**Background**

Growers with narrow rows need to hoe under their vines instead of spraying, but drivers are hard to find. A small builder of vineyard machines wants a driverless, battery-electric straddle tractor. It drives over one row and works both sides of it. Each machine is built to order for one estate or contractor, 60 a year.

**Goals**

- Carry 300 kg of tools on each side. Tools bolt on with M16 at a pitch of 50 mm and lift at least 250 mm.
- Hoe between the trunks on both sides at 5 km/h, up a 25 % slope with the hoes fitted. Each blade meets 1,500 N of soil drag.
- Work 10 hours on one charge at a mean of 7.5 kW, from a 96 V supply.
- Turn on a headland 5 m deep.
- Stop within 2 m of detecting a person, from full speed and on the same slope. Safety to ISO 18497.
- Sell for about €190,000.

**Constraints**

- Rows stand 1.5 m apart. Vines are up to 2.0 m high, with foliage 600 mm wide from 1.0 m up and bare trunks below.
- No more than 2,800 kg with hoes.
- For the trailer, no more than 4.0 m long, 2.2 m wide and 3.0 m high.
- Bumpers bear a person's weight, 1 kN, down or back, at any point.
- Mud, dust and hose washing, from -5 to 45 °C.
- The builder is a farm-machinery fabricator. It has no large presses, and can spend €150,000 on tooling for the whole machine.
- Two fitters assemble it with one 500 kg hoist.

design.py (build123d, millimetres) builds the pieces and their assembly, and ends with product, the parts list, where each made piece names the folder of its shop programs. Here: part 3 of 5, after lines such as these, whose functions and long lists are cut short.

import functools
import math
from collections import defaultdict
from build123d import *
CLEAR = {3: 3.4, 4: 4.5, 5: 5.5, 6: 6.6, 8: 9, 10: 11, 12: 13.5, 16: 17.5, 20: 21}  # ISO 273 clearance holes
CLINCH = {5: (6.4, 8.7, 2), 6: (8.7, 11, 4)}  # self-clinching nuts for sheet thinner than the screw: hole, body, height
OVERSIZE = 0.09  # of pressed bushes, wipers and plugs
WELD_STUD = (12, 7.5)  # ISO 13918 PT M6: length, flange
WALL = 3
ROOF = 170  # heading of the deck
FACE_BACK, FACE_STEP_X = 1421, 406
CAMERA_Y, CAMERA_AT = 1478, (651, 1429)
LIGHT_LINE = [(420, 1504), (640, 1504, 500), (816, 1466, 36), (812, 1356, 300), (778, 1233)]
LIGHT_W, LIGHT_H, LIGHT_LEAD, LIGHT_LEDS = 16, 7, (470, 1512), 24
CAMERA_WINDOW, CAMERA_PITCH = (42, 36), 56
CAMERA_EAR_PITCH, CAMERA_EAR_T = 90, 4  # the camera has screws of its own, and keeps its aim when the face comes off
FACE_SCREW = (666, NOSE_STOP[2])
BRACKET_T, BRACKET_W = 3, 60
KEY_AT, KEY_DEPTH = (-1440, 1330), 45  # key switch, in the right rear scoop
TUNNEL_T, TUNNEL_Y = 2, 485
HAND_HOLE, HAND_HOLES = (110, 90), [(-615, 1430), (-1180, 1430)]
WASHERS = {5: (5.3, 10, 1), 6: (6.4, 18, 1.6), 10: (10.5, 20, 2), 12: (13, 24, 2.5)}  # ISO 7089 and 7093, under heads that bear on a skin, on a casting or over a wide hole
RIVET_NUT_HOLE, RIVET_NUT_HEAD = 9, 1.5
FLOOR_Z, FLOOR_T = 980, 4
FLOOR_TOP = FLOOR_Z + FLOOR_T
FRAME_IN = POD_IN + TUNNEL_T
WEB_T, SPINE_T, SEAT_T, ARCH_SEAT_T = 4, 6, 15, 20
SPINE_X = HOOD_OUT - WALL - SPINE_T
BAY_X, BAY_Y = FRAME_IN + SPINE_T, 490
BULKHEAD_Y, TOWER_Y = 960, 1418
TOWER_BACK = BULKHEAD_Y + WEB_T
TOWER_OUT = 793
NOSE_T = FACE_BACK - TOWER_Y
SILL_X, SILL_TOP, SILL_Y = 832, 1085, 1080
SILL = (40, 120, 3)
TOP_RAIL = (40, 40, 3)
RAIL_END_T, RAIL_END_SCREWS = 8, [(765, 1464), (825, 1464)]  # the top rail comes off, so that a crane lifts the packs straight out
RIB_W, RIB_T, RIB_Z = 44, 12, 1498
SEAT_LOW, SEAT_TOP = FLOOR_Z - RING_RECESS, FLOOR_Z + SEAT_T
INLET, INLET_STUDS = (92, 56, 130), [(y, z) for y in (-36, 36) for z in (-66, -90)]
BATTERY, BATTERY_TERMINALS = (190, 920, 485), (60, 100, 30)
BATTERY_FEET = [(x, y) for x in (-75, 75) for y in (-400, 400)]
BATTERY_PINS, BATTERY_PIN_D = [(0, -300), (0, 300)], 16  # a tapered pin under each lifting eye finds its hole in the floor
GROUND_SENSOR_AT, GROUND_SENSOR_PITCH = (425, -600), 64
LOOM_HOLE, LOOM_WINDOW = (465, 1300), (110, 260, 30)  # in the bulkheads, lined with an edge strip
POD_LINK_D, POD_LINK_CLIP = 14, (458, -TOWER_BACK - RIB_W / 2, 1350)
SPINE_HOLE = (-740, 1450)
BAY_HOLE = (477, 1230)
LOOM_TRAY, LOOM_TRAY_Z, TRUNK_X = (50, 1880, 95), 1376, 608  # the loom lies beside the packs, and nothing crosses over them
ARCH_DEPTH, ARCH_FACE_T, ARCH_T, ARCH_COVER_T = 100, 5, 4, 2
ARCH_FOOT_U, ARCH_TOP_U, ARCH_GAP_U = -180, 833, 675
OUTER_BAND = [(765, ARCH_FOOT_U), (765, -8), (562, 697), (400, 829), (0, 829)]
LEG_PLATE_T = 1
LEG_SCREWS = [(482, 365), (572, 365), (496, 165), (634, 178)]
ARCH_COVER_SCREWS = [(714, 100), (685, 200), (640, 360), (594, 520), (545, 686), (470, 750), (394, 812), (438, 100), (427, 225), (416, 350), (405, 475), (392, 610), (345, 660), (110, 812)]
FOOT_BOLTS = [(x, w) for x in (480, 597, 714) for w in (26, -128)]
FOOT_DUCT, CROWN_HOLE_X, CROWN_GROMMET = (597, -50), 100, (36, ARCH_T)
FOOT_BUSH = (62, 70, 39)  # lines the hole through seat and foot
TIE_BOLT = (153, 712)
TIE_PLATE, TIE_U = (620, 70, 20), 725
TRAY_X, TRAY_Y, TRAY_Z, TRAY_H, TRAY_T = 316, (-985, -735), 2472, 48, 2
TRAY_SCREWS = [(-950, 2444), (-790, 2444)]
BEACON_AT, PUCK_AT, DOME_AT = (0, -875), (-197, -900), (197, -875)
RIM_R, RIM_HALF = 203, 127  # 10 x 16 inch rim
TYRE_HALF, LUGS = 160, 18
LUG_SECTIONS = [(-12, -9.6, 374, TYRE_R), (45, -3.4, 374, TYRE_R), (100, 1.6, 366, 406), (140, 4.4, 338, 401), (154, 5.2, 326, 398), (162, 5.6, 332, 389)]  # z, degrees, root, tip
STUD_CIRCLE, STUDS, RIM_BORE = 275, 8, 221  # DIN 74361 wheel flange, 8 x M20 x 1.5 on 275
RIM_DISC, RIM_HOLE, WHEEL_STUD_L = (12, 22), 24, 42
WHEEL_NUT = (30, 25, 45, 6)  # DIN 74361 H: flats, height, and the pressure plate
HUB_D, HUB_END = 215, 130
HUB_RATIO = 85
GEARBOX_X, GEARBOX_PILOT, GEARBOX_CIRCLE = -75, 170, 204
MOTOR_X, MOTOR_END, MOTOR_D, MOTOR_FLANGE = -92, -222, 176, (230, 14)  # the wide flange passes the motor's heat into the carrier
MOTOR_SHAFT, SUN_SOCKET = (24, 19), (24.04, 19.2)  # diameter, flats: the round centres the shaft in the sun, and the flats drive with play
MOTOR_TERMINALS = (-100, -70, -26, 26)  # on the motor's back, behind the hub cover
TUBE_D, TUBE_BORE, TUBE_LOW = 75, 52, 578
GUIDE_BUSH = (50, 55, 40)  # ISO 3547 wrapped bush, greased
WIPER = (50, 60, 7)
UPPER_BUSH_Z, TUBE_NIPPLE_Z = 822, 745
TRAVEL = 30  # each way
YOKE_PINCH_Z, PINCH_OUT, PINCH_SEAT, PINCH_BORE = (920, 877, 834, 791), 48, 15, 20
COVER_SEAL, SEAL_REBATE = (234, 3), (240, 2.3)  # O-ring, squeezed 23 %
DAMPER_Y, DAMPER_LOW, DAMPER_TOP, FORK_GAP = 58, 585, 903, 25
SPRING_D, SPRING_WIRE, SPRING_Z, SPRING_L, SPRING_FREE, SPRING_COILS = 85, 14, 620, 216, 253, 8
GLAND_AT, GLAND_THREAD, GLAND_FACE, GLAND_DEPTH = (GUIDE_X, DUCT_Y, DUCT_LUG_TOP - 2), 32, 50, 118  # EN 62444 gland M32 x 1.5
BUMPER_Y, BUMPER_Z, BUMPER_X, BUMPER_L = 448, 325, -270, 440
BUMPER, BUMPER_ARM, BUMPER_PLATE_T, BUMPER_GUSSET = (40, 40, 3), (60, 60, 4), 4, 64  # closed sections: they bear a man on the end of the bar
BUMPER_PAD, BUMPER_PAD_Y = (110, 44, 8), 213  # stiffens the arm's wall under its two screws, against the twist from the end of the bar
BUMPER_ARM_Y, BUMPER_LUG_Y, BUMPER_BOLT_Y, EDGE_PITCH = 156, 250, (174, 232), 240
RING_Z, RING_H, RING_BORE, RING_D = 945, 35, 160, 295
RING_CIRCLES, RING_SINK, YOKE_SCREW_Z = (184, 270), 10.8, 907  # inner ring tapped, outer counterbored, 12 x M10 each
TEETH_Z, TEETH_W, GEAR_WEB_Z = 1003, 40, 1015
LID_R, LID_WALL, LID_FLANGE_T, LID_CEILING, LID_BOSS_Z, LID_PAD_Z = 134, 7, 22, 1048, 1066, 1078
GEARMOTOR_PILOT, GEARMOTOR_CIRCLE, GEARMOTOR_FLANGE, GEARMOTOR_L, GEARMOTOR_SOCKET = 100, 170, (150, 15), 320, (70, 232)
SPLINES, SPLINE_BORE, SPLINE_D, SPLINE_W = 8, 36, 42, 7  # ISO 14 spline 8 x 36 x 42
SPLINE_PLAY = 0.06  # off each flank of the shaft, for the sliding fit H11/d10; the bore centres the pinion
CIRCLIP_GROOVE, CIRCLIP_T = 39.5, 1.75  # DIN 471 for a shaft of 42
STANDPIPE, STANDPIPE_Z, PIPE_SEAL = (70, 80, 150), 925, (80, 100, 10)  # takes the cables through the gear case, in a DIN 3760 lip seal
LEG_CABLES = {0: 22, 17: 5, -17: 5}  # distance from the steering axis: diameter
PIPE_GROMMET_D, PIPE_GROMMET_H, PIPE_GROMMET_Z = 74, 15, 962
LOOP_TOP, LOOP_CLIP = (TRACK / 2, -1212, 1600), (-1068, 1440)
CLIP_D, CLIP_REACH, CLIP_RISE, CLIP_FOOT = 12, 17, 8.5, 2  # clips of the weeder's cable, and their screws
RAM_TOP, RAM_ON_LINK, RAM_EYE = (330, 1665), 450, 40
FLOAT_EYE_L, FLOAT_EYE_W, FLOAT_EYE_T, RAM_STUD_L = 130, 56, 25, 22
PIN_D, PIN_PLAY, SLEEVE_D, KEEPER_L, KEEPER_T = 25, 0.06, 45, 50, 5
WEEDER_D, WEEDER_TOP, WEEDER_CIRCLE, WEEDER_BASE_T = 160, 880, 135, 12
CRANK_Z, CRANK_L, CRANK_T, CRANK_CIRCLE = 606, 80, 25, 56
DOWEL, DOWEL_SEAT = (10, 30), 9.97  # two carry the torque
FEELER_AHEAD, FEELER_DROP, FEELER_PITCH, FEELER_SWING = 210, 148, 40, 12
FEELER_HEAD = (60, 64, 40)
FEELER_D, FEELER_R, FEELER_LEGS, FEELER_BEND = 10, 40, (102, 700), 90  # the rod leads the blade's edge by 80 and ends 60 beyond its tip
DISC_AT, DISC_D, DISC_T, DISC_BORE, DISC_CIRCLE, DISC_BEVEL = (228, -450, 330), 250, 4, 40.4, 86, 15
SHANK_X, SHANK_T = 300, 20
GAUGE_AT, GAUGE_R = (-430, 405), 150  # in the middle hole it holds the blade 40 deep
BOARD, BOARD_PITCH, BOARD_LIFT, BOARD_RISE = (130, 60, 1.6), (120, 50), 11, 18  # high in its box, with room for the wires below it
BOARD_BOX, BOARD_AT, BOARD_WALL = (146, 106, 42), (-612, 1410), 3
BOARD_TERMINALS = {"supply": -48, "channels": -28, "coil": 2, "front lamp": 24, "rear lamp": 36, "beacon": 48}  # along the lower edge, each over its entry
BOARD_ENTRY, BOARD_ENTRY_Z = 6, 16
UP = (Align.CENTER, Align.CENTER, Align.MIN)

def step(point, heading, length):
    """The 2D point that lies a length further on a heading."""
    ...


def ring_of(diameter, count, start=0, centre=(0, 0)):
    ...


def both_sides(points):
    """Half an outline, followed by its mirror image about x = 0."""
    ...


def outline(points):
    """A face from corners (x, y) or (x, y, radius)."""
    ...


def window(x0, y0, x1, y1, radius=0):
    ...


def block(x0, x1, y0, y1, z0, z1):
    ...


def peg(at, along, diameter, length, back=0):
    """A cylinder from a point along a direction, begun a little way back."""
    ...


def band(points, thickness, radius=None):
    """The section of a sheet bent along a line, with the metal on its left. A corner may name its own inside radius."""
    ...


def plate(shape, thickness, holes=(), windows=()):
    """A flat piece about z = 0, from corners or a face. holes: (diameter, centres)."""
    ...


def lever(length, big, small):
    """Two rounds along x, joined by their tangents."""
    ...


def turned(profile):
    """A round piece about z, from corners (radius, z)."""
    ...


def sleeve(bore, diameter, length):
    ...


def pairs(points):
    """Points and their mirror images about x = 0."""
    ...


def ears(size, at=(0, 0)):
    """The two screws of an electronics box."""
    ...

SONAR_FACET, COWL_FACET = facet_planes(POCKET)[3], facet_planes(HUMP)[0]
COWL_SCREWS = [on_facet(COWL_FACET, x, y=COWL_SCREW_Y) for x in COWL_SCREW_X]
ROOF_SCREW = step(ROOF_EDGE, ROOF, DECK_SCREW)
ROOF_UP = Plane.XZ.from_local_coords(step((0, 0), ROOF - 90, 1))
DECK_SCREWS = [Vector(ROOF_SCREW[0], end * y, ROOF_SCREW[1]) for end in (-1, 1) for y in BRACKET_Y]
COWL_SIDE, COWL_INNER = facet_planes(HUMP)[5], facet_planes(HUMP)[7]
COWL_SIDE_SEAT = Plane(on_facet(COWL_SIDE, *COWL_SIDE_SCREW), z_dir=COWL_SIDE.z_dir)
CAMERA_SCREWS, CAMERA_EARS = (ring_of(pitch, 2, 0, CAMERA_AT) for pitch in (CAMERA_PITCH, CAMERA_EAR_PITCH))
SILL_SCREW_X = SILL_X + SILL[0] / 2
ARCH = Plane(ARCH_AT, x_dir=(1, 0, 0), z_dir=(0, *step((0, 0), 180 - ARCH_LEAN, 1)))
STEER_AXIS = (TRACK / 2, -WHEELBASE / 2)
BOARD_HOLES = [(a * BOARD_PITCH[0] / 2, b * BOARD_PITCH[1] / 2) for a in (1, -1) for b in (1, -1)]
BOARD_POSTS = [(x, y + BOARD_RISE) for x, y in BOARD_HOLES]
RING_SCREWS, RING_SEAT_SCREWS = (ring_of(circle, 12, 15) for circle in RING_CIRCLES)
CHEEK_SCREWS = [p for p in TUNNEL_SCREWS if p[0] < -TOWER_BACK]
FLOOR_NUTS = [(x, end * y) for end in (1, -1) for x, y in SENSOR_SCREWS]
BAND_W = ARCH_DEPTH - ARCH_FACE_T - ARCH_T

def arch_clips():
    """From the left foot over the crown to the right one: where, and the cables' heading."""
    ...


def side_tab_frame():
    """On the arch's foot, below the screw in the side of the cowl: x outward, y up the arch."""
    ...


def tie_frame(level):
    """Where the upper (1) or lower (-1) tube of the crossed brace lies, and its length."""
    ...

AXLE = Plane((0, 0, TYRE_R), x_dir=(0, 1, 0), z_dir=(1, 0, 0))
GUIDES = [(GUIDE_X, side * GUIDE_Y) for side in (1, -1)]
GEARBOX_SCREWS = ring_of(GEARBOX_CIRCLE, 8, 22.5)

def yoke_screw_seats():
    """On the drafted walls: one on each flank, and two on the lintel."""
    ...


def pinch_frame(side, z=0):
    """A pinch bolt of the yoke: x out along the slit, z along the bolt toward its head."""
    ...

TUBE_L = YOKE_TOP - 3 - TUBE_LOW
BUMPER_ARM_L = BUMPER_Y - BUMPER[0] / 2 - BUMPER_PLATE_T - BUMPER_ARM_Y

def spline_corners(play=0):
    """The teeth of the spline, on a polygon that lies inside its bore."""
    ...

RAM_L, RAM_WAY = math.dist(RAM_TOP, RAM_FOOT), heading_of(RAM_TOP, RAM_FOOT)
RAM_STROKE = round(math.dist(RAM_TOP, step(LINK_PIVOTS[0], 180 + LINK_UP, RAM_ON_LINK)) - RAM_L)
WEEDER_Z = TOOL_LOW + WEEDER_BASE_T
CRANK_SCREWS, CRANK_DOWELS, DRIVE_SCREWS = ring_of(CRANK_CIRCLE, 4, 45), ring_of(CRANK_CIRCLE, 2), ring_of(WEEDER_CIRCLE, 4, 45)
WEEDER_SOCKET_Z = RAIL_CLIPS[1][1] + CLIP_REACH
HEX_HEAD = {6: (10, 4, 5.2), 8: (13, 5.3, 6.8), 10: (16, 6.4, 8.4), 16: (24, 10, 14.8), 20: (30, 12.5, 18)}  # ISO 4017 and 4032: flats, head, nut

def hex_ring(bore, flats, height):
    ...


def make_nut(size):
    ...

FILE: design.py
def make_lock_nut(size):
    flats, _, height = HEX_HEAD[size]
    top = height + 0.3 * size
    return unit([make_nut(size), turned([(size / 2, height), (0.47 * flats, height), (0.4 * flats, top), (size / 2, top)])])


def make_wheel_nut():
    flats, height, plate_d, plate_t = WHEEL_NUT
    return unit([hex_ring(20, flats, height), sleeve(20, plate_d, plate_t)])


def make_grease_nipple():
    return unit([hex_ring(2, 7, 3), turned([(1, -5.5), (3, -5.5), (3, 3), (2.45, 4.4), (2.45, 5.8), (3.25, 6.8), (3.25, 7.9), (1.6, 10.5), (1, 10.5)])])


def make_circlip():
    r = CIRCLIP_GROOVE / 2
    with BuildPart() as ring:
        with BuildSketch():
            with Locations((0, 1)):
                Circle(r + 3.5)
            Circle(r, mode=Mode.SUBTRACT)
            with Locations(*pairs([(5.5, -r - 2.6)])):
                Circle(3)
                Circle(1.25, mode=Mode.SUBTRACT)
            Rectangle(5.6, 2 * r, align=(Align.CENTER, Align.MAX), mode=Mode.SUBTRACT)
        extrude(amount=CIRCLIP_T)
    return ring.part


def make_pipe_seal():
    """Its open side, on z = 0, faces the grease."""
    lip, r, width = PIPE_SEAL[0] / 2, (PIPE_SEAL[1] + OVERSIZE) / 2, PIPE_SEAL[2]
    return turned([(r - 2.5, 0), (r - 0.7, 0), (r, 1), (r, width), (lip + 2, width), (lip + 2, 7), (lip, 3), (lip + 2, 0.5), (lip + 3.5, 0.5), (lip + 3.5, 7), (r - 2.5, 7)])


def make_pipe_grommet():
    r = (PIPE_GROMMET_D + OVERSIZE) / 2
    body = turned([(0, 0), (r - 0.5, 0), (r, 2), (r, PIPE_GROMMET_H), (0, PIPE_GROMMET_H)])
    return unit([body], [peg((0, across, 0), (0, 0, 1), d, PIPE_GROMMET_H) for across, d in LEG_CABLES.items()])


def make_clinch_nut(size):
    hole, body, height = CLINCH[size]
    return turned([(size / 2, -0.9), (hole / 2, -0.9), (hole / 2, 0), (body / 2, 0), (body / 2, height), (size / 2, height)])


def make_rivet_nut():
    r = (RIVET_NUT_HOLE + OVERSIZE) / 2  # swollen into its hole; the collar that folds behind the wall is left off
    return turned([(3, -14), (r - 0.1, -14), (r - 0.1, -4), (r, -3), (r, 0), (6.5, 0), (6.5, RIVET_NUT_HEAD), (3.6, RIVET_NUT_HEAD), (3.6, -7.5), (3, -7.5)])


def make_bush(bore, seat, length):
    r = (seat + OVERSIZE) / 2
    return turned([(bore / 2, 0), (r, 0), (r, length - 1), (r - 0.4, length), (bore / 2, length)])


def make_dowel():
    r, length = DOWEL[0] / 2, DOWEL[1]
    return turned([(0, 0), (r - 1, 0), (r, 1), (r, length - 1), (r - 1, length), (0, length)])


def make_cover_seal():
    bore, cord = COVER_SEAL
    with BuildPart() as seal:
        Torus((bore + cord) / 2, cord / 2)
    return seal.part


def make_cable_gland():
    bore, r = LEG_CABLES[0] / 2, GLAND_THREAD / 2
    return unit([hex_ring(2 * bore, 42, 8), turned([(bore, -11), (r, -11), (r, 12), (20, 12), (20, 36, 7), (bore, 36)])])


def clip_eye(diameter):
    """How far a clip holds its cable from its screw, and over its foot."""
    return CLIP_REACH + (diameter - CLIP_D) / 2, CLIP_RISE + (diameter - CLIP_D) / 2


def make_cable_clip(diameter=CLIP_D, sides=(1,)):
    """Its screw at the origin, the cables along y."""
    reach, rise = clip_eye(diameter)
    eyes = [(side * reach, -7.5, rise) for side in sides]
    return unit([block(min(-7, eyes[-1][0]), reach, -7.5, 7.5, 0, CLIP_FOOT), *[peg(eye, (0, 1, 0), 2 * rise - 0.4, 15) for eye in eyes]],
                [*[peg(eye, (0, 1, 0), diameter, 15) for eye in eyes], peg((0, 0, 0), (0, 0, 1), CLEAR[6] if diameter == CLIP_D else WELD_STUD[1] + 0.5, CLIP_FOOT)])


def make_weld_stud():
    length, flange = WELD_STUD
    return turned([(0, 0), (flange / 2, 0), (flange / 2, 1), (3, 1), (3, length), (0, length)])


def make_earth_lug():
    return unit([sleeve(6.4, 13, 1.5), block(5, 20, -4, 4, 0, 1.5), peg((17, 0, 1), (0, 0, 1), 9, 20)])


def make_set_screw():
    with BuildPart() as screw:
        add(peg((0, 0, 0), (0, 0, -1), 8, 10))
        with BuildSketch():
            RegularPolygon(2, 6, major_radius=False)
        extrude(amount=-4, mode=Mode.SUBTRACT)
    return screw.part


def unit(solids, hollows=()):
    with BuildPart() as part:
        for solid in solids:
            add(solid)
        for hollow in hollows:
            add(hollow, mode=Mode.SUBTRACT)
    return part.part


def make_tyre():
    """320/65 R16 about z, with two rows of curved, tapered lugs; round, as without load."""
    both = lambda half: half + [(p[0], -p[1], *p[2:]) for p in reversed(half)]
    outside = both([(RIM_R, RIM_HALF), (221, RIM_HALF), (224, 143), (295, TYRE_HALF + 3, 150), (362, 150), (378, 128), (385, 50)])
    inside = both([(RIM_R, RIM_HALF - 18), (295, TYRE_HALF - 18), (356, 125), (366, 45)])
    with BuildPart() as lug:
        for z, turn, root, tip in LUG_SECTIONS:
            with BuildSketch(Plane.XY.offset(z)):
                add(outline([step((0, 0), turn + half, r) for half, r in ((-4.5, root), (-2.4, tip), (2.4, tip), (4.5, root))]))
        loft(ruled=True)
    with BuildPart() as tyre:
        add(turned(outside))
        add([row.rotate(Axis.Z, 360 * (k + shift) / LUGS) for row, shift in ((lug.part, 0.1), (lug.part.mirror(Plane.XY), 0.6)) for k in range(LUGS)])
        add(turned(inside), mode=Mode.SUBTRACT)
    return tyre.part

def make_rim():
    line = [(220, -141), (220, -RIM_HALF), (RIM_R, -RIM_HALF), (RIM_R, -85), (182, -60), (182, 60), (RIM_R, 85), (RIM_R, RIM_HALF), (220, RIM_HALF), (220, 141)]
    back = [(215, 141), (215, 132, 3), (198, 132, 5), (198, 87), (177, 62), (177, RIM_DISC[1]), (RIM_BORE / 2, RIM_DISC[1]), (RIM_BORE / 2, RIM_DISC[0]), (177, RIM_DISC[0]),
            (177, -62), (198, -87), (198, -132, 5), (215, -132, 3), (215, -141)]
    valve = peg((188, 0, 72), (-1, 0, 1.2), 10, 40).rotate(Axis.Z, 250)
    return unit([turned(line + back), valve], [peg((*at, 0), (0, 0, 1), RIM_HOLE, 30) for at in ring_of(STUD_CIRCLE, STUDS)])


def make_gearbox_hub():
    flange, pilot = RIM_DISC[0], RIM_BORE / 2 - 0.1
    drum = turned([(66, -52), (100, -52), (112, -6), (158, -6), (158, flange), (pilot, flange), (pilot, 26), (HUB_D / 2, 28), (HUB_D / 2, HUB_END, 5), (80, HUB_END), (77, HUB_END - 4),
                   (32, HUB_END - 4), (29, HUB_END), (0, HUB_END), (0, 101), (19.5, 101), (19.5, 61), (65.05, 61), (65.05, 40.05), (80.05, 40.05), (80.05, -30.05), (66, -30.05)])
    studs = [peg((*at, flange), (0, 0, 1), 20, WHEEL_STUD_L) for at in ring_of(STUD_CIRCLE, STUDS)]
    with BuildPart() as hub:
        add([drum, *studs])
        with Locations((0, 0, HUB_END)), PolarLocations(92, 8, 22.5):  # the end cover's sunk screws
            Cylinder(8, 10, mode=Mode.SUBTRACT)
        with Locations((0, 0, HUB_END - 5)), PolarLocations(92, 8, 22.5):
            Cylinder(5.5, 4.5, align=UP)
        with BuildSketch(Plane.XY.offset(HUB_END - 4)):  # oil plugs
            with PolarLocations(56, 2, 0, 180):
                Circle(9)
                RegularPolygon(3, 6, major_radius=False, mode=Mode.SUBTRACT)
        extrude(amount=3)
        with BuildSketch(Plane.XY.offset(HUB_END)):  # screws of the centre cap, which is turned over to free the wheel for towing
            with PolarLocations(20, 2):
                Circle(4.5)
        extrude(amount=2)
    return hub.part


def make_gearbox_spindle():
    pilot, end = GEARBOX_PILOT / 2 - 0.03, MOTOR_X + 1
    body = turned([(55, end), (pilot - 1, end), (pilot, end + 1), (pilot, GEARBOX_X), (125, GEARBOX_X), (125, -55), (65, -55), (65, -30), (80, -30), (80, 40), (65, 40), (65, 60),
                   (19.05, 60), (19.05, 10.05), (24, 10.05), (24, -0.05), (19.05, -0.05), (19.05, end + 5), (55, end + 5)])
    return unit([body], [peg((*at, GEARBOX_X), (0, 0, 1), 12, 20) for at in GEARBOX_SCREWS])


def flatted_shaft(diameter, flats, low, high):
    return peg((0, 0, low), (0, 0, 1), diameter, high - low) & block(-flats / 2, flats / 2, -50, 50, low, high)


def make_gearbox_sun():
    return unit([turned([(0, -85), (19, -85), (19, 0), (23, 0), (23, 10), (19, 10), (19, 100), (0, 100)])], [flatted_shaft(*SUN_SOCKET, -85, -44)])


def make_wheel_motor():
    """On its back: three studs for the lugs of the phases, and an M12 socket for brake and encoder. Lugs and plug pass the gland one by one."""
    r, flange, shoulder = MOTOR_D / 2, MOTOR_FLANGE[0] / 2, MOTOR_X - MOTOR_FLANGE[1]
    case = turned([(12.05, MOTOR_END), (r, MOTOR_END, 2), (r, shoulder), (flange, shoulder), (flange, MOTOR_X, 1), (54.97, MOTOR_X), (54.97, MOTOR_X + 5), (12.05, MOTOR_X + 5),
                   (12.05, -111.9), (51, -111.9), (51, -205.1), (12.05, -205.1)])
    board = block(*MOTOR_TERMINALS, MOTOR_END - 18, MOTOR_END + 10)
    studs = [peg((sum(MOTOR_TERMINALS[:2]) / 2, y, MOTOR_END - 18), (0, 0, -1), 6, 16) for y in (-17, 0, 17)]
    socket = peg((-58, -50, MOTOR_END), (0, 0, -1), 12, 12)
    return unit([case, board, *studs, socket], [peg((*at, MOTOR_X), (0, 0, -1), CLEAR[12], MOTOR_FLANGE[1]) for at in GEARBOX_SCREWS])


def make_wheel_motor_rotor():
    return unit([turned([(0, -272), (12, -272), (12, -205), (50, -205), (50, -112), (12, -112), (12, -85), (0, -85)]), flatted_shaft(*MOTOR_SHAFT, -85, -46)])


def make_wheel_brake():
    return turned([(12.5, MOTOR_END), (64, MOTOR_END), (64, -270, 4), (12.5, -270)])


def make_wheel_encoder():
    return turned([(13, -270), (28, -270), (28, -283, 2), (0, -283), (0, -274), (13, -274)])


def make_ring_outer():
    race = turned([(114.25, 0), (RING_D / 2, 0, 1.5), (RING_D / 2, RING_H), (114.25, RING_H), (114.25, 27.3), (124.05, 17.5), (114.25, 7.7)])
    return unit([race], [peg((*at, 0), (0, 0, 1), d, depth) for at in ring_of(RING_CIRCLES[1], 12, 15) for d, depth in ((CLEAR[10], RING_H), (17.5, RING_SINK))])


def make_ring_inner():
    race = turned([(RING_BORE / 2, 0, 1), (114, 0), (114, 7.5), (124, 17.5), (114, 27.5), (114, RING_H), (RING_BORE / 2, RING_H, 1)])
    return unit([race], [peg((*at, 0), (0, 0, 1), 10, RING_H) for at in RING_SCREWS])


SHAFT_L = LID_PAD_Z - TEETH_Z


def make_steering_gearmotor():
    """Flange on z = 0: planetary stages, motor, brake and encoder, and the plug. The pilot holds the output bearing close over the pinion."""
    (side, flange), nose, pilot = GEARMOTOR_FLANGE, LID_CEILING - LID_PAD_Z, GEARMOTOR_PILOT / 2 - 0.02
    with BuildPart() as case:
        for low, high, width in ((0, flange, side), (150, 275, 86)):
            with BuildSketch(Plane.XY.offset(low)):
                RectangleRounded(width, width, 10)
            extrude(amount=high - low)
        add(turned([(0, nose), (pilot, nose, 1), (pilot, 0), (70, 0), (70, 150, 4), (40, 150), (40, GEARMOTOR_L, 6), (0, GEARMOTOR_L)]))
        add(peg((0, 0, GEARMOTOR_SOCKET[1]), (-1, 0, 0), 26, GEARMOTOR_SOCKET[0]))
        add(turned([(0, nose), (27.55, nose), (27.55, 9.95), (40, 9.95), (40, 30.05), (0, 30.05)]), mode=Mode.SUBTRACT)
        add([peg((*at, 0), (0, 0, 1), CLEAR[12], flange) for at in ring_of(GEARMOTOR_CIRCLE, 4, 45)], mode=Mode.SUBTRACT)
    return case.part


def make_steering_shaft():
    end, shoulder, groove, r = -SHAFT_L - 6, TEETH_W - SHAFT_L, -SHAFT_L - CIRCLIP_T - 0.1, SPLINE_D / 2 - 0.02
    with BuildPart() as shaft:
        with BuildSketch(Plane.XY.offset(end)):
            add(outline(spline_corners(SPLINE_PLAY)))
            Circle(SPLINE_BORE / 2 - 0.02)
        extrude(amount=shoulder - end)
        add(turned([(0, end), (r - 1, end), (r, end + 1), (r, groove), (CIRCLIP_GROOVE / 2, groove), (CIRCLIP_GROOVE / 2, -SHAFT_L), (r, -SHAFT_L), (r, shoulder), (0, shoulder)]), mode=Mode.INTERSECT)
        add(turned([(0, shoulder), (27.5, shoulder), (27.5, 10), (39, 10), (39, 30), (0, 30)]))
    return shaft.part


def damper_eye(z):
    return peg((0, 0, z), (1, 0, 0), 30, FORK_GAP / 2 - 0.1, back=FORK_GAP / 2 - 0.1), peg((0, 0, z), (1, 0, 0), 12.1, 20, back=20)


DAMPER_CAP = 775


def make_damper_body():
    eye, hole = damper_eye(DAMPER_LOW)
    tube = turned([(0, 595), (11, 595), (11, 607), (25, 607), (25, DAMPER_CAP), (9.05, DAMPER_CAP), (9.05, DAMPER_CAP - 10), (21, DAMPER_CAP - 10), (21, 620), (0, 620)])
    return unit([tube, eye], [hole])


def make_damper_rod():
    eye, hole = damper_eye(DAMPER_TOP)
    piston, buffer, seat = DAMPER_CAP - 10 - TRAVEL, DAMPER_CAP + TRAVEL, SPRING_Z + SPRING_L
    rod = turned([(0, piston - 20), (20.9, piston - 20), (20.9, piston), (9, piston), (9, buffer), (22, buffer), (28, seat), (44, seat), (44, seat + 6), (18, seat + 14), (10, seat + 14), (10, 893), (0, 893)])
    return unit([rod, eye], [hole])


def make_spring_seat():
    return turned(window(25, SPRING_Z - 8, 44, SPRING_Z))


def make_seat_lock_ring():
    return turned(window(25, SPRING_Z - 13, 36, SPRING_Z - 8))


def make_tube_cap():
    """Its vent lets the air over the rod in and out."""
    crest = (GUIDE_BUSH[1] + OVERSIZE) / 2  # the ribs as they lie folded in the bore
    ribs = [point for z in (-2, -6, -10) for point in ((crest - 1, z), (crest, z), (crest, z - 2), (crest - 1, z - 3))]
    return turned([(1, 3), (TUBE_D / 2 - 1, 3, 1), (TUBE_D / 2 - 1, 0), (crest - 1, 0), *ribs, (24, -13), (24, 0), (1, 0)])


def make_grommet(hole, wall):
    r, half = hole / 2, wall / 2
    lip = [(r - 3, half + 3), (r + 4, half + 3), (r + 5, half), (r, half)]
    return turned(lip + [(x, -z) for x, z in reversed(lip)])


def make_edge_strip():
    width, height, radius = LOOM_WINDOW
    frame = lambda grow, thickness: plate(RectangleRounded(width + 2 * grow, height + 2 * grow, radius + grow), thickness)
    return unit([frame(8, WEB_T + 5)], [frame(-3, 20), unit([frame(10, WEB_T)], [frame(0, WEB_T)])])


def make_foot_bush():
    bore, r, length = FOOT_BUSH[0] / 2, (FOOT_BUSH[1] + OVERSIZE) / 2, FOOT_BUSH[2]
    return turned([(bore, -3, 4), (r + 3, -3), (r + 3, 0), (r, 0), (r, length - 1), (r - 1, length), (bore, length, 2)])


def make_service_plug():
    lips = [Pos(0, 0, side * (TUNNEL_T / 2 + 1)) * plate(RectangleRounded(HAND_HOLE[0] + 6, HAND_HOLE[1] + 6, 13), 2) for side in (1, -1)]
    return unit([plate(RectangleRounded(*HAND_HOLE, 10), TUNNEL_T), *lips])


def make_bar_plug():
    inside = BUMPER[0] - 2 * BUMPER[2] + OVERSIZE  # over its folded ribs
    with BuildPart() as plug:
        for side, radius, height in ((BUMPER[0], 4, 4), (inside, 2.5, -14)):
            with BuildSketch():
                RectangleRounded(side, side, radius)
            extrude(amount=height)
    return plug.part


def make_safety_edge():
    strip = plate([(0, -17), (22, -15, 14), (22, 15, 14), (0, 17)], BUMPER_L - 10)
    rib = plate(window(18, -3, 26, 3, 2), BUMPER_L - 10)
    return unit([strip, rib], [peg((0, 0, end * EDGE_PITCH / 2), (1, 0, 0), 6, 12) for end in (1, -1)])


def make_actuator_housing():
    """Rear eye at the origin with its pin along y; the rod runs along z, the motor lies at +x."""
    body = [peg((0, 0, 0), (0, 1, 0), 54, RAM_EYE / 2, back=RAM_EYE / 2), block(-20, 20, -18, 18, 0, 50), Pos(0, 0, 75) * plate(lever(80, 42, 44), 60),
            peg((0, 0, 100), (0, 0, 1), 66, 470), peg((80, 0, 100), (0, 0, 1), 82, 170)]
    return unit(body, [peg((0, 0, 0), (0, 1, 0), PIN_D + 0.02, 30, back=30), peg((0, 0, 219.9), (0, 0, 1), 52, RAM_STROKE + 20.2), peg((0, 0, 300), (0, 0, 1), 36.1, 300)])


RAM_SHOULDER = RAM_L - FLOAT_EYE_L


def make_actuator_rod():
    return unit([peg((0, 0, 220), (0, 0, 1), 51.9, 20), peg((0, 0, 230), (0, 0, 1), 36, RAM_SHOULDER - 230), peg((0, 0, RAM_SHOULDER), (0, 0, 1), 16, RAM_STUD_L)])


def make_weeder_drive():
    top, r = WEEDER_TOP - WEEDER_Z, WEEDER_D / 2
    with BuildPart() as drive:
        add(turned([(40.05, -10), (50, -10), (50, 0), (r, 0), (r, 120), (r - 6, 126), (r - 6, top - 30), (r + 4, top - 30), (r + 4, top - 6), (r - 20, top), (0, top), (0, 40.05), (50, 40.05), (50, 19.95), (40.05, 19.95)]))
        with Locations((0, 0, top - 30)), PolarLocations(r + 6, 16):  # fluted lid
            Cylinder(7, 30, align=UP, mode=Mode.SUBTRACT)
        add(peg((0, 0, WEEDER_SOCKET_Z - WEEDER_Z), (1, 0, 0), 26, r + 14))
        add([peg((*at, 0), (0, 0, 1), 10, 22) for at in ring_of(WEEDER_CIRCLE, 4, 45)], mode=Mode.SUBTRACT)
    return drive.part


def make_weeder_output():
    low = CRANK_Z - WEEDER_Z
    holes = [*[peg((*at, low), (0, 0, 1), 10, 18) for at in CRANK_SCREWS], *[peg((*at, low), (0, 0, 1), DOWEL[0] + 0.02, DOWEL[1] / 2 + 1) for at in CRANK_DOWELS]]
    return unit([turned([(0, low), (40, low), (40, 20), (49, 20), (49, 40), (0, 40)])], holes)


def make_feeler_head():
    width, length, height = FEELER_HEAD
    return unit([Pos(0, 0, -height / 2) * plate(RectangleRounded(width, length, 6), height)], [peg((*at, 0), (0, 0, -1), 8, 20) for at in ring_of(FEELER_PITCH, 2, 90)])


def sector(radius, start, angle, low, high):
    with BuildPart() as wedge:
        with BuildSketch(Plane.XZ.rotated((0, 0, start))):
            add(outline(window(0, low, radius, high)))
        revolve(axis=Axis.Z, revolution_arc=angle)
    return wedge.part


def make_feeler_sensor():
    """A vane on the shaft swings between the two ends of a recess."""
    case = turned([(0, -40), (24, -40), (24, -95), (18, -95), (18, -131), (22, -131), (22, -133), (8.05, -133), (8.05, -60), (0, -60)])
    return unit([case], [sector(19, -20 - FEELER_SWING / 2, 40 + FEELER_SWING, -80.05, -69.95)])


def make_feeler_shaft():
    z = -FEELER_DROP
    shaft = turned([(0, -61), (8, -61), (8, z + 14), (20, z + 14), (20, z - 15), (0, z - 15)])
    return unit([shaft, sector(18, -20, 40, -80, -70)], [peg((0, 0, z), (1, 0, 0), FEELER_D + 0.1, 30, back=30), peg((0, 0, z), (0, 0, -1), 8, 20)])


def make_feeler_spring():
    coils = [p for k in range(4) for p in ((30, -95 - 9 * k), (36, -96 - 9 * k, 3), (36, -103 - 9 * k, 3))]
    return turned([(18, -95), *coils, (30, -131), (18, -131)])


def make_stub_axle(grip, length):
    """Shoulder on z = 0, an M20 stud below it and the bearing's journal above."""
    return turned([(0, -grip - 27), (10, -grip - 27), (10, 0), (22, 0), (22, 8), (15, 8), (15, 20), (24, 20), (24, length), (0, length)])


DISC_HUB_L = SHANK_X - DISC_AT[0] - DISC_T


def make_disc_hub():
    top = DISC_HUB_L
    hub = turned([(15.05, 9), (32, 9), (36, top - 12), (55, top - 12), (55, top), (20, top), (20, top + 6, 2), (0, top + 6), (0, 50.05), (24.05, 50.05), (24.05, 19.95), (15.05, 19.95)])
    return unit([hub], [peg((*at, top), (0, 0, -1), 8, 12) for at in ring_of(DISC_CIRCLE, 4)])


def make_gauge_rim():
    return turned([(15.05, 9), (34, 9), (36, 50), (80, 50), (88, 20), (92, 20), (92, 106), (88, 106), (80, 70), (36, 70), (32, 100, 6), (0, 100), (0, 85.05), (24.05, 85.05), (24.05, 19.95), (15.05, 19.95)])


def make_gauge_tyre():
    return turned([(92, 20), (GAUGE_R, 10, 26), (GAUGE_R, 116, 26), (92, 106)])


def make_battery():
    width, length, height = BATTERY
    with BuildPart() as pack:
        Box(width, length, height, align=UP)
        fillet(pack.edges().filter_by(Axis.Z), 12)
        with Locations((0, 0, height)):  # terminal box, with the socket of the BMS
            Box(*BATTERY_TERMINALS, align=UP)
        for at in BATTERY_PINS:
            with Locations((*at, -15)):
                Cone(BATTERY_PIN_D / 2 - 5, BATTERY_PIN_D / 2, 15, align=UP)
            with Locations(Plane((*at, height + 19), z_dir=(1, 0, 0))):
                Torus(17, 5)
        add([peg((*at, 0), (0, 0, 1), 10, 22) for at in BATTERY_FEET], mode=Mode.SUBTRACT)
    return pack.part


def make_box(size):
    """A cased unit on two ears, with cooling ribs and a row of plugs on its lid."""
    length, height, depth = size
    with BuildPart() as case:
        Box(length, height, depth - 10, align=UP)
        fillet(case.edges().filter_by(Axis.Z), 6)
        Box(length + 40, 30, 4, align=UP)
        Box(length - 20, 26, depth, align=UP)
        with Locations(*[(0, side * (height / 2 - k), depth - 10) for side in (1, -1) for k in (8, 18)]):
            Box(length - 20, 4, 6, align=UP)
        add([peg((*at, 0), (0, 0, 1), CLEAR[6], 4) for at in ears(size)], mode=Mode.SUBTRACT)
    return case.part


def make_board_box():
    length, height, depth = BOARD_BOX
    with BuildPart() as case:
        Box(length, height, depth, align=UP)
        fillet(case.edges().filter_by(Axis.Z), 6)
        offset(amount=-BOARD_WALL, openings=case.faces().sort_by(Axis.Z)[-1])
        with Locations(*ears(BOARD_BOX)):
            Box(20, 30, 4, align=UP)
            Cylinder(CLEAR[6] / 2, 4, align=UP, mode=Mode.SUBTRACT)
        with Locations(*BOARD_POSTS):
            Cylinder(4, BOARD_LIFT, align=UP)
        add([peg((*at, BOARD_LIFT), (0, 0, -1), 4, 8) for at in BOARD_POSTS], mode=Mode.SUBTRACT)
        add([peg((x, -height / 2, BOARD_ENTRY_Z), (0, 1, 0), BOARD_ENTRY, BOARD_WALL) for x in BOARD_TERMINALS.values()], mode=Mode.SUBTRACT)
    return case.part


def make_board_box_lid():
    return plate(RectangleRounded(*BOARD_BOX[:2], 6), BOARD_WALL)  # without its gasket and captive screws


def make_charge_inlet():
    """Its mouth and its foot on z = 0."""
    width, height, depth = INLET
    body = [block(-width / 2, width / 2, -height / 2, height / 2, 0, depth), block(-width / 2, width / 2, -100, 0, 0, 4), block(-25, 25, -100, 0, 0, 20)]
    hollows = [block(-40, 40, -20, 20, 0, 55), *[peg((*at, 0), (0, 0, 1), CLEAR[6], 4) for at in INLET_STUDS]]
    return unit([unit(body, hollows), *[peg((x, 0, 15), (0, 0, 1), d, 42) for x, d in ((-22, 12), (0, 6), (22, 12))]])


def make_isolator_knob():
    return unit([peg((0, 0, 0), (0, 0, 1), 24, 45), Pos(0, 0, 55) * plate(window(-9, -30, 9, 30, 6), 20)])


def make_stop_relay_board():
    return unit([Pos(0, 0, BOARD[2] / 2) * plate(window(-BOARD[0] / 2, -BOARD[1] / 2, BOARD[0] / 2, BOARD[1] / 2), BOARD[2], [(4.3, BOARD_HOLES)])])


def make_stop_body():
    return unit([Pos(0, 0, 3) * plate(window(-22, -22, 22, 22, 3), 6), peg((0, 0, 0), (0, 0, 1), 29.5, 11), peg((0, 0, 0), (0, 0, -1), 22, 13)], [make_stop_head()])


def make_stop_head():
    return turned([(0, 4), (11, 4), (11, 8), (9, 8), (9, 19), (16, 19), (16, 34, 7), (0, 34)])


def make_stop_contacts():
    return unit([peg((0, 0, -WALL), (0, 0, -1), 29, 12), block(-15, 15, -19, 19, -33, -14)], [peg((0, 0, 0), (0, 0, -1), 22, 14)])


def make_key_switch():
    """With its key in."""
    key = Plane.YZ * plate(both_sides([(4, 8), (4, 16), (11, 20, 3), (11, 42, 8)]), 2)
    return unit([turned([(0, -13), (11, -13), (11, 0), (15, 0), (15, 9, 2), (0, 9)]), key])


def make_key_contacts():
    return unit([make_stop_contacts(), block(-15, 15, -19, 19, -KEY_DEPTH, -30)])


CAMERA_L = CAMERA_Y - WALL - FACE_BACK


def make_camera():
    with BuildPart() as camera:
        with BuildSketch():
            RectangleRounded(CAMERA_PITCH + 14, 44, 5)
        extrude(amount=CAMERA_L)
        with BuildSketch(Plane.XY.offset(CAMERA_L)):
            RectangleRounded(CAMERA_WINDOW[0] - 1, CAMERA_WINDOW[1] - 1, 10.5)
        extrude(amount=WALL + 5)
        with Locations((0, 0, CAMERA_L + WALL + 5)), GridLocations(18, 0, 2, 1):
            Cylinder(6, 3, mode=Mode.SUBTRACT)
        with BuildSketch():
            SlotCenterToCenter(CAMERA_EAR_PITCH, 18)
            with Locations(*ring_of(CAMERA_EAR_PITCH, 2)):
                Circle(CLEAR[5] / 2, mode=Mode.SUBTRACT)
        extrude(amount=CAMERA_EAR_T)
        add([peg((*at, CAMERA_L), (0, 0, -1), 5, 12) for at in ring_of(CAMERA_PITCH, 2)], mode=Mode.SUBTRACT)
    return camera.part


def make_sonar():
    return turned([(0, -32), (9, -32), (9, 0), (17, 0), (17, 5, 2), (7, 5), (6, 2), (0, 2)])


def make_ground_sensor():
    return unit([Pos(0, 0, 40) * plate(window(-24, -40, 24, 40, 6), 80), block(-42, 42, -12, 12, 0, 6)], [peg((*at, 0), (0, 0, 1), CLEAR[6], 6) for at in ring_of(GROUND_SENSOR_PITCH, 2)])


@functools.cache
def make_light_strip():
    """With a lens over each LED."""
    shape = band(LIGHT_LINE, LIGHT_W)
    middle = Wire([edge for edge in band(LIGHT_LINE, LIGHT_W / 2).edges() if shape.face().outer_wire().distance_to(edge @ 0.5) > 1])
    with BuildPart() as strip:
        add(plate(shape, LIGHT_H))
        with Locations(*[middle @ ((k + 0.5) / LIGHT_LEDS) + Vector(0, 0, LIGHT_H / 2) for k in range(LIGHT_LEDS)]):
            Cone(6, 3.5, 2, align=UP)
    return strip.part


STUD_L = 24
CROWN_STUD = [(0, -STUD_L), (8, -STUD_L), (8, 0)]


def make_beacon_base():
    return turned([*CROWN_STUD, (46, 0), (46, 22), (0, 22)])


def make_beacon_lens():
    return turned([(0, 22), (44, 22), (44, 48), (0, 48)])


def make_beacon_lid():
    return turned([(0, 48), (44, 48), (43, 56, 4), (0, 57)])


def make_gnss_antenna():
    return turned([*CROWN_STUD, (30, 0), (27, 22, 9), (0, 24)])


def make_radio_dome():
    with BuildPart() as dome:
        add(turned([*CROWN_STUD, (82, 0), (80, 36, 12), (46, 42), (0, 42)]))
        with BuildSketch(Plane.XY.offset(36)):
            RegularPolygon(50, 6, rotation=30)
        extrude(amount=44, taper=6)
        fillet(dome.edges().group_by(Axis.Z)[-1], 3)
    return dome.part


def make_whip_antenna():
    return turned([*CROWN_STUD, (15, 0), (13, 20), (4, 35), (2.5, 200), (0, 200)])


# ================================================================ Where the copies sit, what joins them, and their order
X, Y, Z = Vector(1, 0, 0), Vector(0, 1, 0), Vector(0, 0, 1)
SIDE_NAME, END_NAME = {1: "left", -1: "right"}, {-1: "front", 1: "rear"}
PLACES, BODIES, SEATS, ARCH_SEATS, TOWER_CLIPS = defaultdict(list), defaultdict(list, frame=[]), {}, {}, {}
JOINS, JOINTS, STOPS, LOOPS, COUPLES, DRIVES, SPRINGS, TOOL_POINTS, CABLES, DIGS = ([] for _ in range(10))


class Site:
    """Puts copies on a body, in coordinates that may be moved and mirrored. A mirrored site takes pieces that are symmetric."""

    def __init__(self, body="frame", frame=Plane.XY, side=1, end=-1):
        self.body, self.frame, self.side, self.end = body, frame, side, end

    def on(self, body):
        return Site(body, self.frame, self.side, self.end)

    def point(self, at):
        p = self.frame.from_local_coords(Vector(at))
        return Vector(self.side * p.X, -self.end * p.Y, p.Z)

    def way(self, direction):
        return (self.point(direction) - self.point((0, 0, 0))).normalized()

    def keep(self, piece, plane):
        PLACES[piece].append(plane.location)
        BODIES[self.body].append(name := f"{piece}-{len(PLACES[piece])}")
        return name

    def put(self, piece, at=(0, 0, 0), z=Z, x=None):
        """By the piece's z axis."""
        return self.keep(piece, Plane(self.point(at), x_dir=self.way(Plane((0, 0, 0), z_dir=z).x_dir if x is None else x), z_dir=self.way(z)))

    def lay(self, piece, at, x=X, y=Y):
        """By the plane of a flat piece."""
        return self.keep(piece, Plane(self.point(at), x_dir=self.way(x), z_dir=self.way(x).cross(self.way(y))))

    def fit(self, copies, way=None, travel=0):
        """A step of the order."""
        copies = [copies] if isinstance(copies, str) else copies
        return {"put": copies} if way is None else {"put": copies, "from": self.way(way), "travel": travel}

    def thread(self, copies, *moves):
        """A step of several straight moves."""
        return {**self.fit(copies), "path": [self.way(move) * Vector(move).length for move in moves]}

    def screws(self, piece, points, out, beyond=15):
        """Screws with their heads toward out, and their step."""
        return self.fit([self.put(piece, at, out) for at in points], out, int(piece.rpartition("x")[2]) + beyond)

    def washered(self, piece, points, out, size=6, travel=80):
        """The same, on washers."""
        return [self.fit([self.put(f"Washer M{size}", at, out) for at in points], out, travel), self.screws(piece, [Vector(at) + out * WASHERS[size][2] for at in points], out, travel)]

    def tabbed(self, skin, seat):
        """Bonds a tab behind a skin, with its nut under the screw of the next skin."""
        join(tab := self.lay("Seam tab", seat.offset(-WALL - BRACKET_T / 2).origin, seat.x_dir, seat.y_dir), skin, "glue")
        return [self.nutted(tab, -seat.z_dir, M6=[seat.offset(-WALL - BRACKET_T).origin]), self.fit(f"@{tab}", -seat.z_dir, 60)]

    def nutted(self, sheet, back, *more, **places):
        """Presses clinch nuts of each size into the back of a sheet, before it is welded."""
        join(sheet, nuts := [self.put(f"Clinch nut {size}", at, back) for size, points in places.items() for at in points], "press")
        return group(sheet, [self.fit(sheet), self.fit(nuts, back, 12), *more])

    def plug_in(self, piece, wall, at, out, x=None):
        """A rubber piece that is snapped into a wall."""
        join(copy := self.put(piece, at, out, x), wall, "snap")
        return self.thread(copy, out * 60, Z * 600)

    def weld(self, copy, to, way, travel):
        join(copy.lstrip("@"), to, "weld")
        return self.fit(copy, way, travel)

    def joint(self, name, kind, on, at, axis, **more):
        JOINTS.append({"name": name, "type": kind, "on": on.body, "moves": self.body, "at": self.point(at), "axis": self.way(axis), **more})
        return name

    def route(self, *points):
        return [[self.body, self.point(p)] for p in points]

    def bow(self, corner):
        """A cable's free bend between two bodies."""
        return [[None, self.point(corner)]]


def join(copy, others, how):
    JOINS.extend([copy, other, how] for other in ([others] if isinstance(others, str) else others))


def group(name, steps):
    return {"group": name, "steps": steps}


def cable(diameter, corners, colour="black"):
    """Runs straight from corner to corner, bent at four diameters. A bow takes all the room between its neighbours."""
    legs = [b - a for (_, a), (_, b) in zip(corners, corners[1:])]
    wanted = [0, *[4 * diameter * math.tan(math.radians(a.get_angle(b)) / 2) + 1 for a, b in zip(legs, legs[1:])], 0]
    through = [[*corners[0], legs[0].normalized()]]
    for k, (body, at) in enumerate(corners[1:-1], 1):
        for other, leg in ((k - 1, legs[k - 1]), (k + 1, legs[k])):
            reach = wanted[k] * min(1, 0.98 * leg.length / (wanted[k] + wanted[other])) if body else 0.98 * leg.length - wanted[other]
            through.append([body or corners[other][0], at + leg.normalized() * reach * (other - k), leg.normalized()])
    CABLES.append({"d": diameter, "finish": f"{colour} rubber", "through": [*through, [*corners[-1], legs[-1].normalized()]]})


def stud_clips(site, wall, piece, places, *moves):
    """Cable clips on weld studs, which stand along the first move. A place: the stud's foot, and the way from it to the cable."""
    out = moves[0].normalized()
    join(wall, studs := [site.put("Weld stud", at, out, toward) for at, toward in places], "weld")
    clips, nuts = [site.put(piece, at, out, toward) for at, toward in places], [site.put("Lock nut M6", Vector(at) + out * CLIP_FOOT, out) for at, _ in places]
    return [site.thread(copies, *moves) for copies in (studs, clips, nuts)]


def side_frame(side):
    """MIG-welded in a jig."""
    pod = Site(side=side)
    floor, spine = pod.lay("Floor", (0, 0, FLOOR_Z + FLOOR_T / 2)), pod.lay("Spine", (SPINE_X + SPINE_T / 2, 0, 0), Y, Z)
    sill = pod.lay("Sill", (SILL_SCREW_X, 0, SILL_TOP - SILL[1] / 2), X, Z)
    steps = [pod.nutted(floor, Z, M6=[(*at, FLOOR_TOP) for at in FLOOR_NUTS]), pod.fit(f"@{floor}"), pod.weld(spine, floor, Z, 200), pod.weld(sill, floor, X, 100),
             pod.weld(pod.lay("Loom tray", (SPINE_X + SPINE_T, 0, LOOM_TRAY_Z), X, Z), spine, X, 100)]
    bay_ends, bulkheads, grommets = [], [], []
    for end in END_NAME:
        half = Site(side=side, end=end)
        bay_ends.append(half.lay("Bay end", (0, -BAY_Y - WEB_T / 2, 0), X, Z))
        bulkheads.append(bulkhead := half.lay("Bulkhead", (0, -BULKHEAD_Y - WEB_T / 2, 0), X, Z))
        seat = SEATS[side, end] = Site().put("Steering seat" if side != end else "Steering seat B", half.point((*STEER_AXIS, (SEAT_LOW + SEAT_TOP) / 2)), Z, X * -end)
        nose = half.lay("Nose plate", (0, -TOWER_Y - NOSE_T / 2, 0), X, Z)
        join(nose, stud := half.put("Clinch stud M6x16", (FACE_SCREW[0], -TOWER_Y, FACE_SCREW[1]), -Y), "press")
        cheeks = [half.lay("Inner cheek", (FRAME_IN + WEB_T / 2, 0, 0), Y, Z), half.lay("Outer cheek", (TOWER_OUT - WEB_T / 2, 0, 0), Y, Z)]
        top = ARCH_SEATS[side, end] = Site(frame=ARCH, side=side, end=end).lay("Arch seat", (0, ARCH_FOOT_U - SEAT_T - ARCH_SEAT_T / 2, 0), X, Z)
        steps += [half.weld(bay_ends[-1], [floor, spine], Z, 800), half.weld(bulkhead, [floor, spine, sill], Z, 800), half.weld(seat, [bulkhead, sill], -Y, 200),
                  half.nutted(cheeks[0], X, M6=[(FRAME_IN + WEB_T, *at) for at in CHEEK_SCREWS]), half.weld(f"@{cheeks[0]}", [seat, bulkhead], Z, 800)]
        closing = [half.weld(rib := half.lay("Bulkhead rib", (0, 0, RIB_Z)), [bulkhead, cheeks[0]], Z, 200),
                   half.weld(cheeks[1], [seat, bulkhead, rib], Z, 800), half.weld(top, cheeks, Z, 400),
                   half.nutted(nose, Y, half.fit(stud, Y, 30), M5=[(x, -TOWER_Y, z) for x, z in CAMERA_EARS]), half.weld(f"@{nose}", [*cheeks, seat], -Y, 100)]
        grommets += [half.plug_in("Spine grommet", spine, (SPINE_X + SPINE_T / 2, *SPINE_HOLE), -X),
                     half.plug_in("Web grommet", bay_ends[-1], (BAY_HOLE[0], -BAY_Y - WEB_T / 2, BAY_HOLE[1]), -Y),
                     half.plug_in("Web grommet", bulkhead, (TRUNK_X, -BULKHEAD_Y - WEB_T / 2, SPINE_HOLE[1]), -Y),
                     half.plug_in("Edge strip", bulkhead, (LOOM_HOLE[0], -BULKHEAD_Y - WEB_T / 2, LOOM_HOLE[1]), Y, X)]
        stud, *TOWER_CLIPS[side, end] = stud_clips(half, cheeks[0], "Motor cable clip", [((FRAME_IN + WEB_T, LOOP_CLIP[0] + clip_eye(LEG_CABLES[0])[0], LOOP_CLIP[1]), -Y)], X * 40, Z * 400)
        steps.append(stud)
        if end > 0:
            join(tab := half.lay("Clip tab", Vector(POD_LINK_CLIP) - Z * WEB_T / 2), cheeks[0], "weld")
            stud, *clip = stud_clips(half, tab, "Twin clip", [(POD_LINK_CLIP, X)], Z * 100, -Y * 50, Z * 300)
            steps += [half.thread(tab, X * 20, Z * 300), stud]
            TOWER_CLIPS[side, end] += clip
        steps += closing
    steps.append(pod.weld(pod.lay("Bay plate", (FRAME_IN + SPINE_T / 2, 0, 0), Y, Z), [*bay_ends, floor], -X, 100))
    name = f"{SIDE_NAME[side]} frame"
    return [group(name, steps), pod.fit(f"@{name}", X, 100), *grommets]


def top_rail(side):
    """Bolted between the bulkheads once the packs are in."""
    pod, halves, name = Site(side=side), [Site(side=side, end=end) for end in END_NAME], f"{SIDE_NAME[side]} top rail"
    sunk = WALL + BRACKET_T + RIVET_NUT_HEAD
    rail_x, rail_z = step(ROOF_SCREW, ROOF + 90, sunk + TOP_RAIL[1] / 2)
    rail, nuts = pod.lay("Top rail", (rail_x, 0, rail_z), Y.cross(ROOF_UP), ROOF_UP), [pod.put("Rivet nut", at - ROOF_UP * sunk, ROOF_UP) for at in DECK_SCREWS]
    join(rail, nuts, "press")  # set with a riveting tool
    ends = [half.weld(half.lay("Rail end", (0, RAIL_END_T / 2 - BULKHEAD_Y, 0), X, Z), rail, -Y, 30) for half in halves]
    return [group(name, [pod.fit(rail), *ends, pod.fit(nuts, ROOF_UP, 40)]), pod.fit(f"@{name}", Z, 300),
            *[half.thread([half.put("Hex bolt M8x16", (x, -TOWER_BACK, z), -Y) for x, z in RAIL_END_SCREWS], -Y * 70, Z * 300) for half in halves]]

def arch(end):
    face_site, level, name = Site(frame=ARCH, end=end), Site(end=end), f"{END_NAME[end]} arch"
    face, back = face_site.lay("Arch face", (0, 0, -ARCH_FACE_T / 2)), face_site.lay("Arch back", (0, 0, ARCH_T / 2 - ARCH_DEPTH))
    halves = [Site(frame=ARCH, side=side, end=end) for side in SIDE_NAME]
    bands = [half.lay(piece, (0, 0, -ARCH_FACE_T - BAND_W / 2)) for half in halves for piece in ("Arch outer band", "Arch inner band")]
    spacers = [half.put("Arch spacer", (*TIE_BOLT, -ARCH_FACE_T), -Z) for half in halves]
    steps = [face_site.fit(face), *[face_site.weld(one, face, -Z, 150) for one in spacers + bands],
             face_site.nutted(back, Z, M6=[(*at, ARCH_T - ARCH_DEPTH) for at in pairs(ARCH_COVER_SCREWS)]), face_site.weld(f"@{back}", bands, -Z, 100)]
    for half, own in zip(halves, (bands[:2], bands[2:])):
        foot, upright = half.lay("Arch foot", (0, ARCH_FOOT_U - SEAT_T / 2, 0), X, Z), Site(side=half.side, end=end)
        steps.append(half.weld(foot, [face, back, *own], -Y, 100))
        for at in COWL_SCREWS:
            tab = upright.lay("Cowl tab", (at.X, 0, 0), Y, Z)
            steps += [upright.nutted(tab, -COWL_FACET.z_dir, M6=[at - COWL_FACET.z_dir * (WALL + BRACKET_T)]), half.weld(f"@{tab}", foot, Z, 100)]
        frame = side_tab_frame()
        tab = upright.lay("Cowl side tab", frame.origin, frame.x_dir, frame.y_dir)
        steps += [upright.nutted(tab, -COWL_SIDE.z_dir, M6=[COWL_SIDE_SEAT.offset(-WALL - BRACKET_T).origin]), half.weld(f"@{tab}", foot, X, 100)]
        bracket = upright.lay("Tray bracket", (TRAY_X - TRAY_T - ARCH_T / 2, 0, 0), Y, Z)
        steps += [upright.nutted(bracket, -X, M6=[(TRAY_X - TRAY_T - ARCH_T, *at) for at in TRAY_SCREWS]), half.weld(f"@{bracket}", own[0], Y, 100),
                  half.plug_in("Crown grommet", own[0], (CROWN_HOLE_X, OUTER_BAND[-1][1] - ARCH_T / 2, -ARCH_FACE_T - BAND_W / 2), Y)]
    for one, other in zip(bands[:2], bands[2:]):
        join(one, other, "weld")
    join(trim := face_site.lay("Crown plate", (0, 0, LEG_PLATE_T / 2)), face, "glue")
    if end > 0:
        studs, *clips = stud_clips(face_site, face, "Twin clip", [((*at, -ARCH_FACE_T), step((0, 0), way + 90, 1)) for at, way in arch_clips()], Z * -150)
        steps = [steps[0], studs, *steps[1:], *clips]
    steps += [face_site.fit(trim, Z, 50), face_site.fit(face_site.lay("Arch cover", (0, 0, -ARCH_DEPTH - ARCH_COVER_T / 2)), -Z, 300),
              face_site.screws("Button screw M6x10", [(*at, -ARCH_DEPTH - ARCH_COVER_T) for at in pairs(ARCH_COVER_SCREWS)], -Z),
              face_site.fit([half.lay("Leg plate", (0, 0, LEG_PLATE_T / 2)) for half in halves], Z, 200),
              face_site.screws("Button screw M5x6", [(*at, LEG_PLATE_T) for at in pairs(LEG_SCREWS)], Z)]
    return [group(name, steps), level.fit(f"@{name}", Z, 1100), face_site.screws("Hex bolt M16x35", [(x, ARCH_FOOT_U, w) for x, w in pairs(FOOT_BOLTS)], Y)]


def brace():
    site, ends = Site(), [Site(frame=ARCH, end=end) for end in END_NAME]
    lower, upper = site.keep("Lower tie", tie_frame(-1)[0]), site.keep("Upper tie", tie_frame(1)[0])
    plates = [end.weld(end.lay("Tie plate", (0, 0, -ARCH_DEPTH - ARCH_COVER_T - TIE_PLATE[2] / 2)), [lower, upper], Z, 100) for end in ends]
    return [group("brace", [site.fit(lower), site.weld(upper, lower, Z, 50), *plates]), site.thread("@brace", (0, 0, -250), (1400, 0, 0)),
            *[end.screws("Button screw M16x120", [(*at, 0) for at in pairs([TIE_BOLT])], Z) for end in ends]]


def crown(end):
    site, name = Site(side=-end, end=end), f"{END_NAME[end]} crown"
    steps = [site.fit(site.lay("Crown tray", (0, 0, 0))),
             site.fit([site.put(f"Beacon {part}", (*BEACON_AT, TRAY_Z)) for part in ("base", "lens", "lid")], Z, 50),
             site.fit([site.put("GNSS antenna", (*PUCK_AT, TRAY_Z)), site.put("Radio dome" if end < 0 else "Whip antenna", (*DOME_AT, TRAY_Z))], Z, 100),
             site.fit([site.put("Lock nut M16", (*at, TRAY_Z - TRAY_T), -Z) for at in (BEACON_AT, PUCK_AT, DOME_AT)], -Z, 60)]
    sides = [site.screws("Black screw M6x10", [(side * TRAY_X, *at) for at in TRAY_SCREWS], X * side) for side in SIDE_NAME]
    return [group(name, steps), site.fit(f"@{name}", Z, 150), *sides]


def wheel_drive(hub, wheel, name):
    """The gearbox comes from outboard and the brake motor from inboard. Eight screws on hard washers clamp the carrier's wall between their flanges."""
    fixed, turning, fast = (Site(body, Plane(hub.frame.location * AXLE.location)) for body in (hub.body, wheel.body, f"{name} rotor"))
    gearbox = [fixed.put("Gearbox spindle"), turning.put("Gearbox hub"), fast.put("Gearbox sun")]
    motor = [fixed.put("Wheel motor"), fast.put("Wheel motor rotor"), fixed.put("Wheel brake"), fixed.put("Wheel encoder")]
    axis = Z * math.copysign(1, hub.frame.origin.X)
    axle, rotor = turning.joint(f"{name} wheel", "hinge", fixed, (0, 0, 0), axis), fast.joint(f"{name} rotor", "hinge", fixed, (0, 0, MOTOR_X), axis)
    COUPLES.append({"follows": rotor, "drive": axle, "ratio": -HUB_RATIO, "between": [gearbox[2], gearbox[1]], "unit": True})
    DRIVES.append({"joint": axle, "by": motor[:2], "rated": 1275, "peak": 1795, "speed": 245, "brake": True})
    return [fixed.fit(gearbox, Z, 60), fixed.fit(motor, -Z, 260), *fixed.washered("Cap screw M12x50", [(*at, MOTOR_X - MOTOR_FLANGE[1]) for at in GEARBOX_SCREWS], -Z, 12, 200)]


def bumper(hub, name, end):
    """The cameras' protective fields stop the machine short of a person. The edge, rigid on its bar, is for what lies below them."""
    site, (width, _, wall) = Site(hub.body, hub.frame), BUMPER_ARM
    ahead, middle, arm_x, back = Y * end, BUMPER_X + BUMPER_L / 2, BUMPER_X - wall + width / 2, BUMPER_Y - BUMPER[0] / 2
    arm = site.put("Bumper arm", (arm_x, end * (BUMPER_ARM_Y + BUMPER_ARM_L / 2), BUMPER_Z), ahead, X)
    cap, bar = site.put("Bumper cap", (arm_x, end * (back - BUMPER_PLATE_T / 2), BUMPER_Z), ahead, X), site.put("Bumper bar", (middle, end * BUMPER_Y, BUMPER_Z), X, ahead)
    gusset = site.lay("Bumper gusset", (arm_x + width / 2, end * back, BUMPER_Z + BUMPER[1] / 2 - 2 * BUMPER[2] - BUMPER_PLATE_T / 2), X, -ahead)
    join(bar, plugs := [site.put("Bar plug", (middle + k * BUMPER_L / 2, end * BUMPER_Y, BUMPER_Z), X * k, Y) for k in (1, -1)], "press")
    pad = site.lay("Bumper pad", (BUMPER_X - wall - BUMPER_PAD[2] / 2, end * BUMPER_PAD_Y, BUMPER_Z), ahead, Z)
    steps = [site.fit(arm), site.weld(pad, arm, -X, 30), site.weld(cap, arm, ahead, 30), site.weld(bar, cap, ahead, 30), site.weld(gusset, [arm, bar], Z, 60), site.fit(plugs[0], X, 30), site.fit(plugs[1], -X, 30),
             site.fit(site.put("Safety edge", (middle, end * (BUMPER_Y + BUMPER[0] / 2), BUMPER_Z), X, ahead), ahead, 40),
             site.screws("Button screw M6x10", [(middle + k * EDGE_PITCH / 2, end * (BUMPER_Y + BUMPER[0] / 2 - BUMPER[2]), BUMPER_Z) for k in (1, -1)], -ahead, 400)]
    return [group(name, steps), site.fit(f"@{name}", ahead, 130), site.screws("Cap screw M10x35", [(BUMPER_X - wall - BUMPER_PAD[2], end * y, BUMPER_Z) for y in BUMPER_BOLT_Y], -X)]


def yoke_with_tubes(leg, yoke):
    pipe, grommet = leg.put("Standpipe", (0, 0, STANDPIPE_Z)), leg.put("Pipe grommet", (0, 0, PIPE_GROMMET_Z))
    join(pipe, yoke, "glue")  # retaining compound
    join(pipe, grommet, "press")
    steps = [leg.fit(yoke), leg.fit(pipe, Z, 40), leg.fit(grommet, Z, 130), *[leg.screws("Button screw M6x12", [at.origin], at.z_dir) for at in yoke_screw_seats()]]
    for side, at in zip((1, -1), GUIDES):
        greased = Vector(-1, -side).normalized()
        tube = leg.put("Guide tube", (*at, TUBE_LOW), Z, greased)
        inserts = [(leg.put("Guide bush", (*at, TUBE_LOW + WIPER[2])), -Z), (leg.put("Wiper", (*at, TUBE_LOW)), -Z),
                   (leg.put("Guide bush", (*at, UPPER_BUSH_Z)), Z), (leg.put("Tube cap", (*at, TUBE_LOW + TUBE_L)), Z)]
        join(tube, [one for one, _ in inserts], "press")
        join(tube, yoke, "clamp")
        bolts = [pinch_frame(side, z) for z in YOKE_PINCH_Z]
        out = bolts[0].z_dir
        nipple = leg.fit(leg.put("Grease nipple", Vector(*at, TUBE_NIPPLE_Z) + greased * TUBE_D / 2, greased), greased, 20)
        steps += [group(tube, [leg.fit(tube), *[leg.fit(one, way, 250) for one, way in inserts], nipple]), leg.fit(f"@{tube}", -Z, 200),
                  leg.screws("Cap screw M8x40", [b.origin + out * PINCH_SEAT for b in bolts], out),
                  leg.fit([leg.put("Lock nut M8", b.origin - out * PINCH_SEAT, -out) for b in bolts], -out, 60)]
    return steps
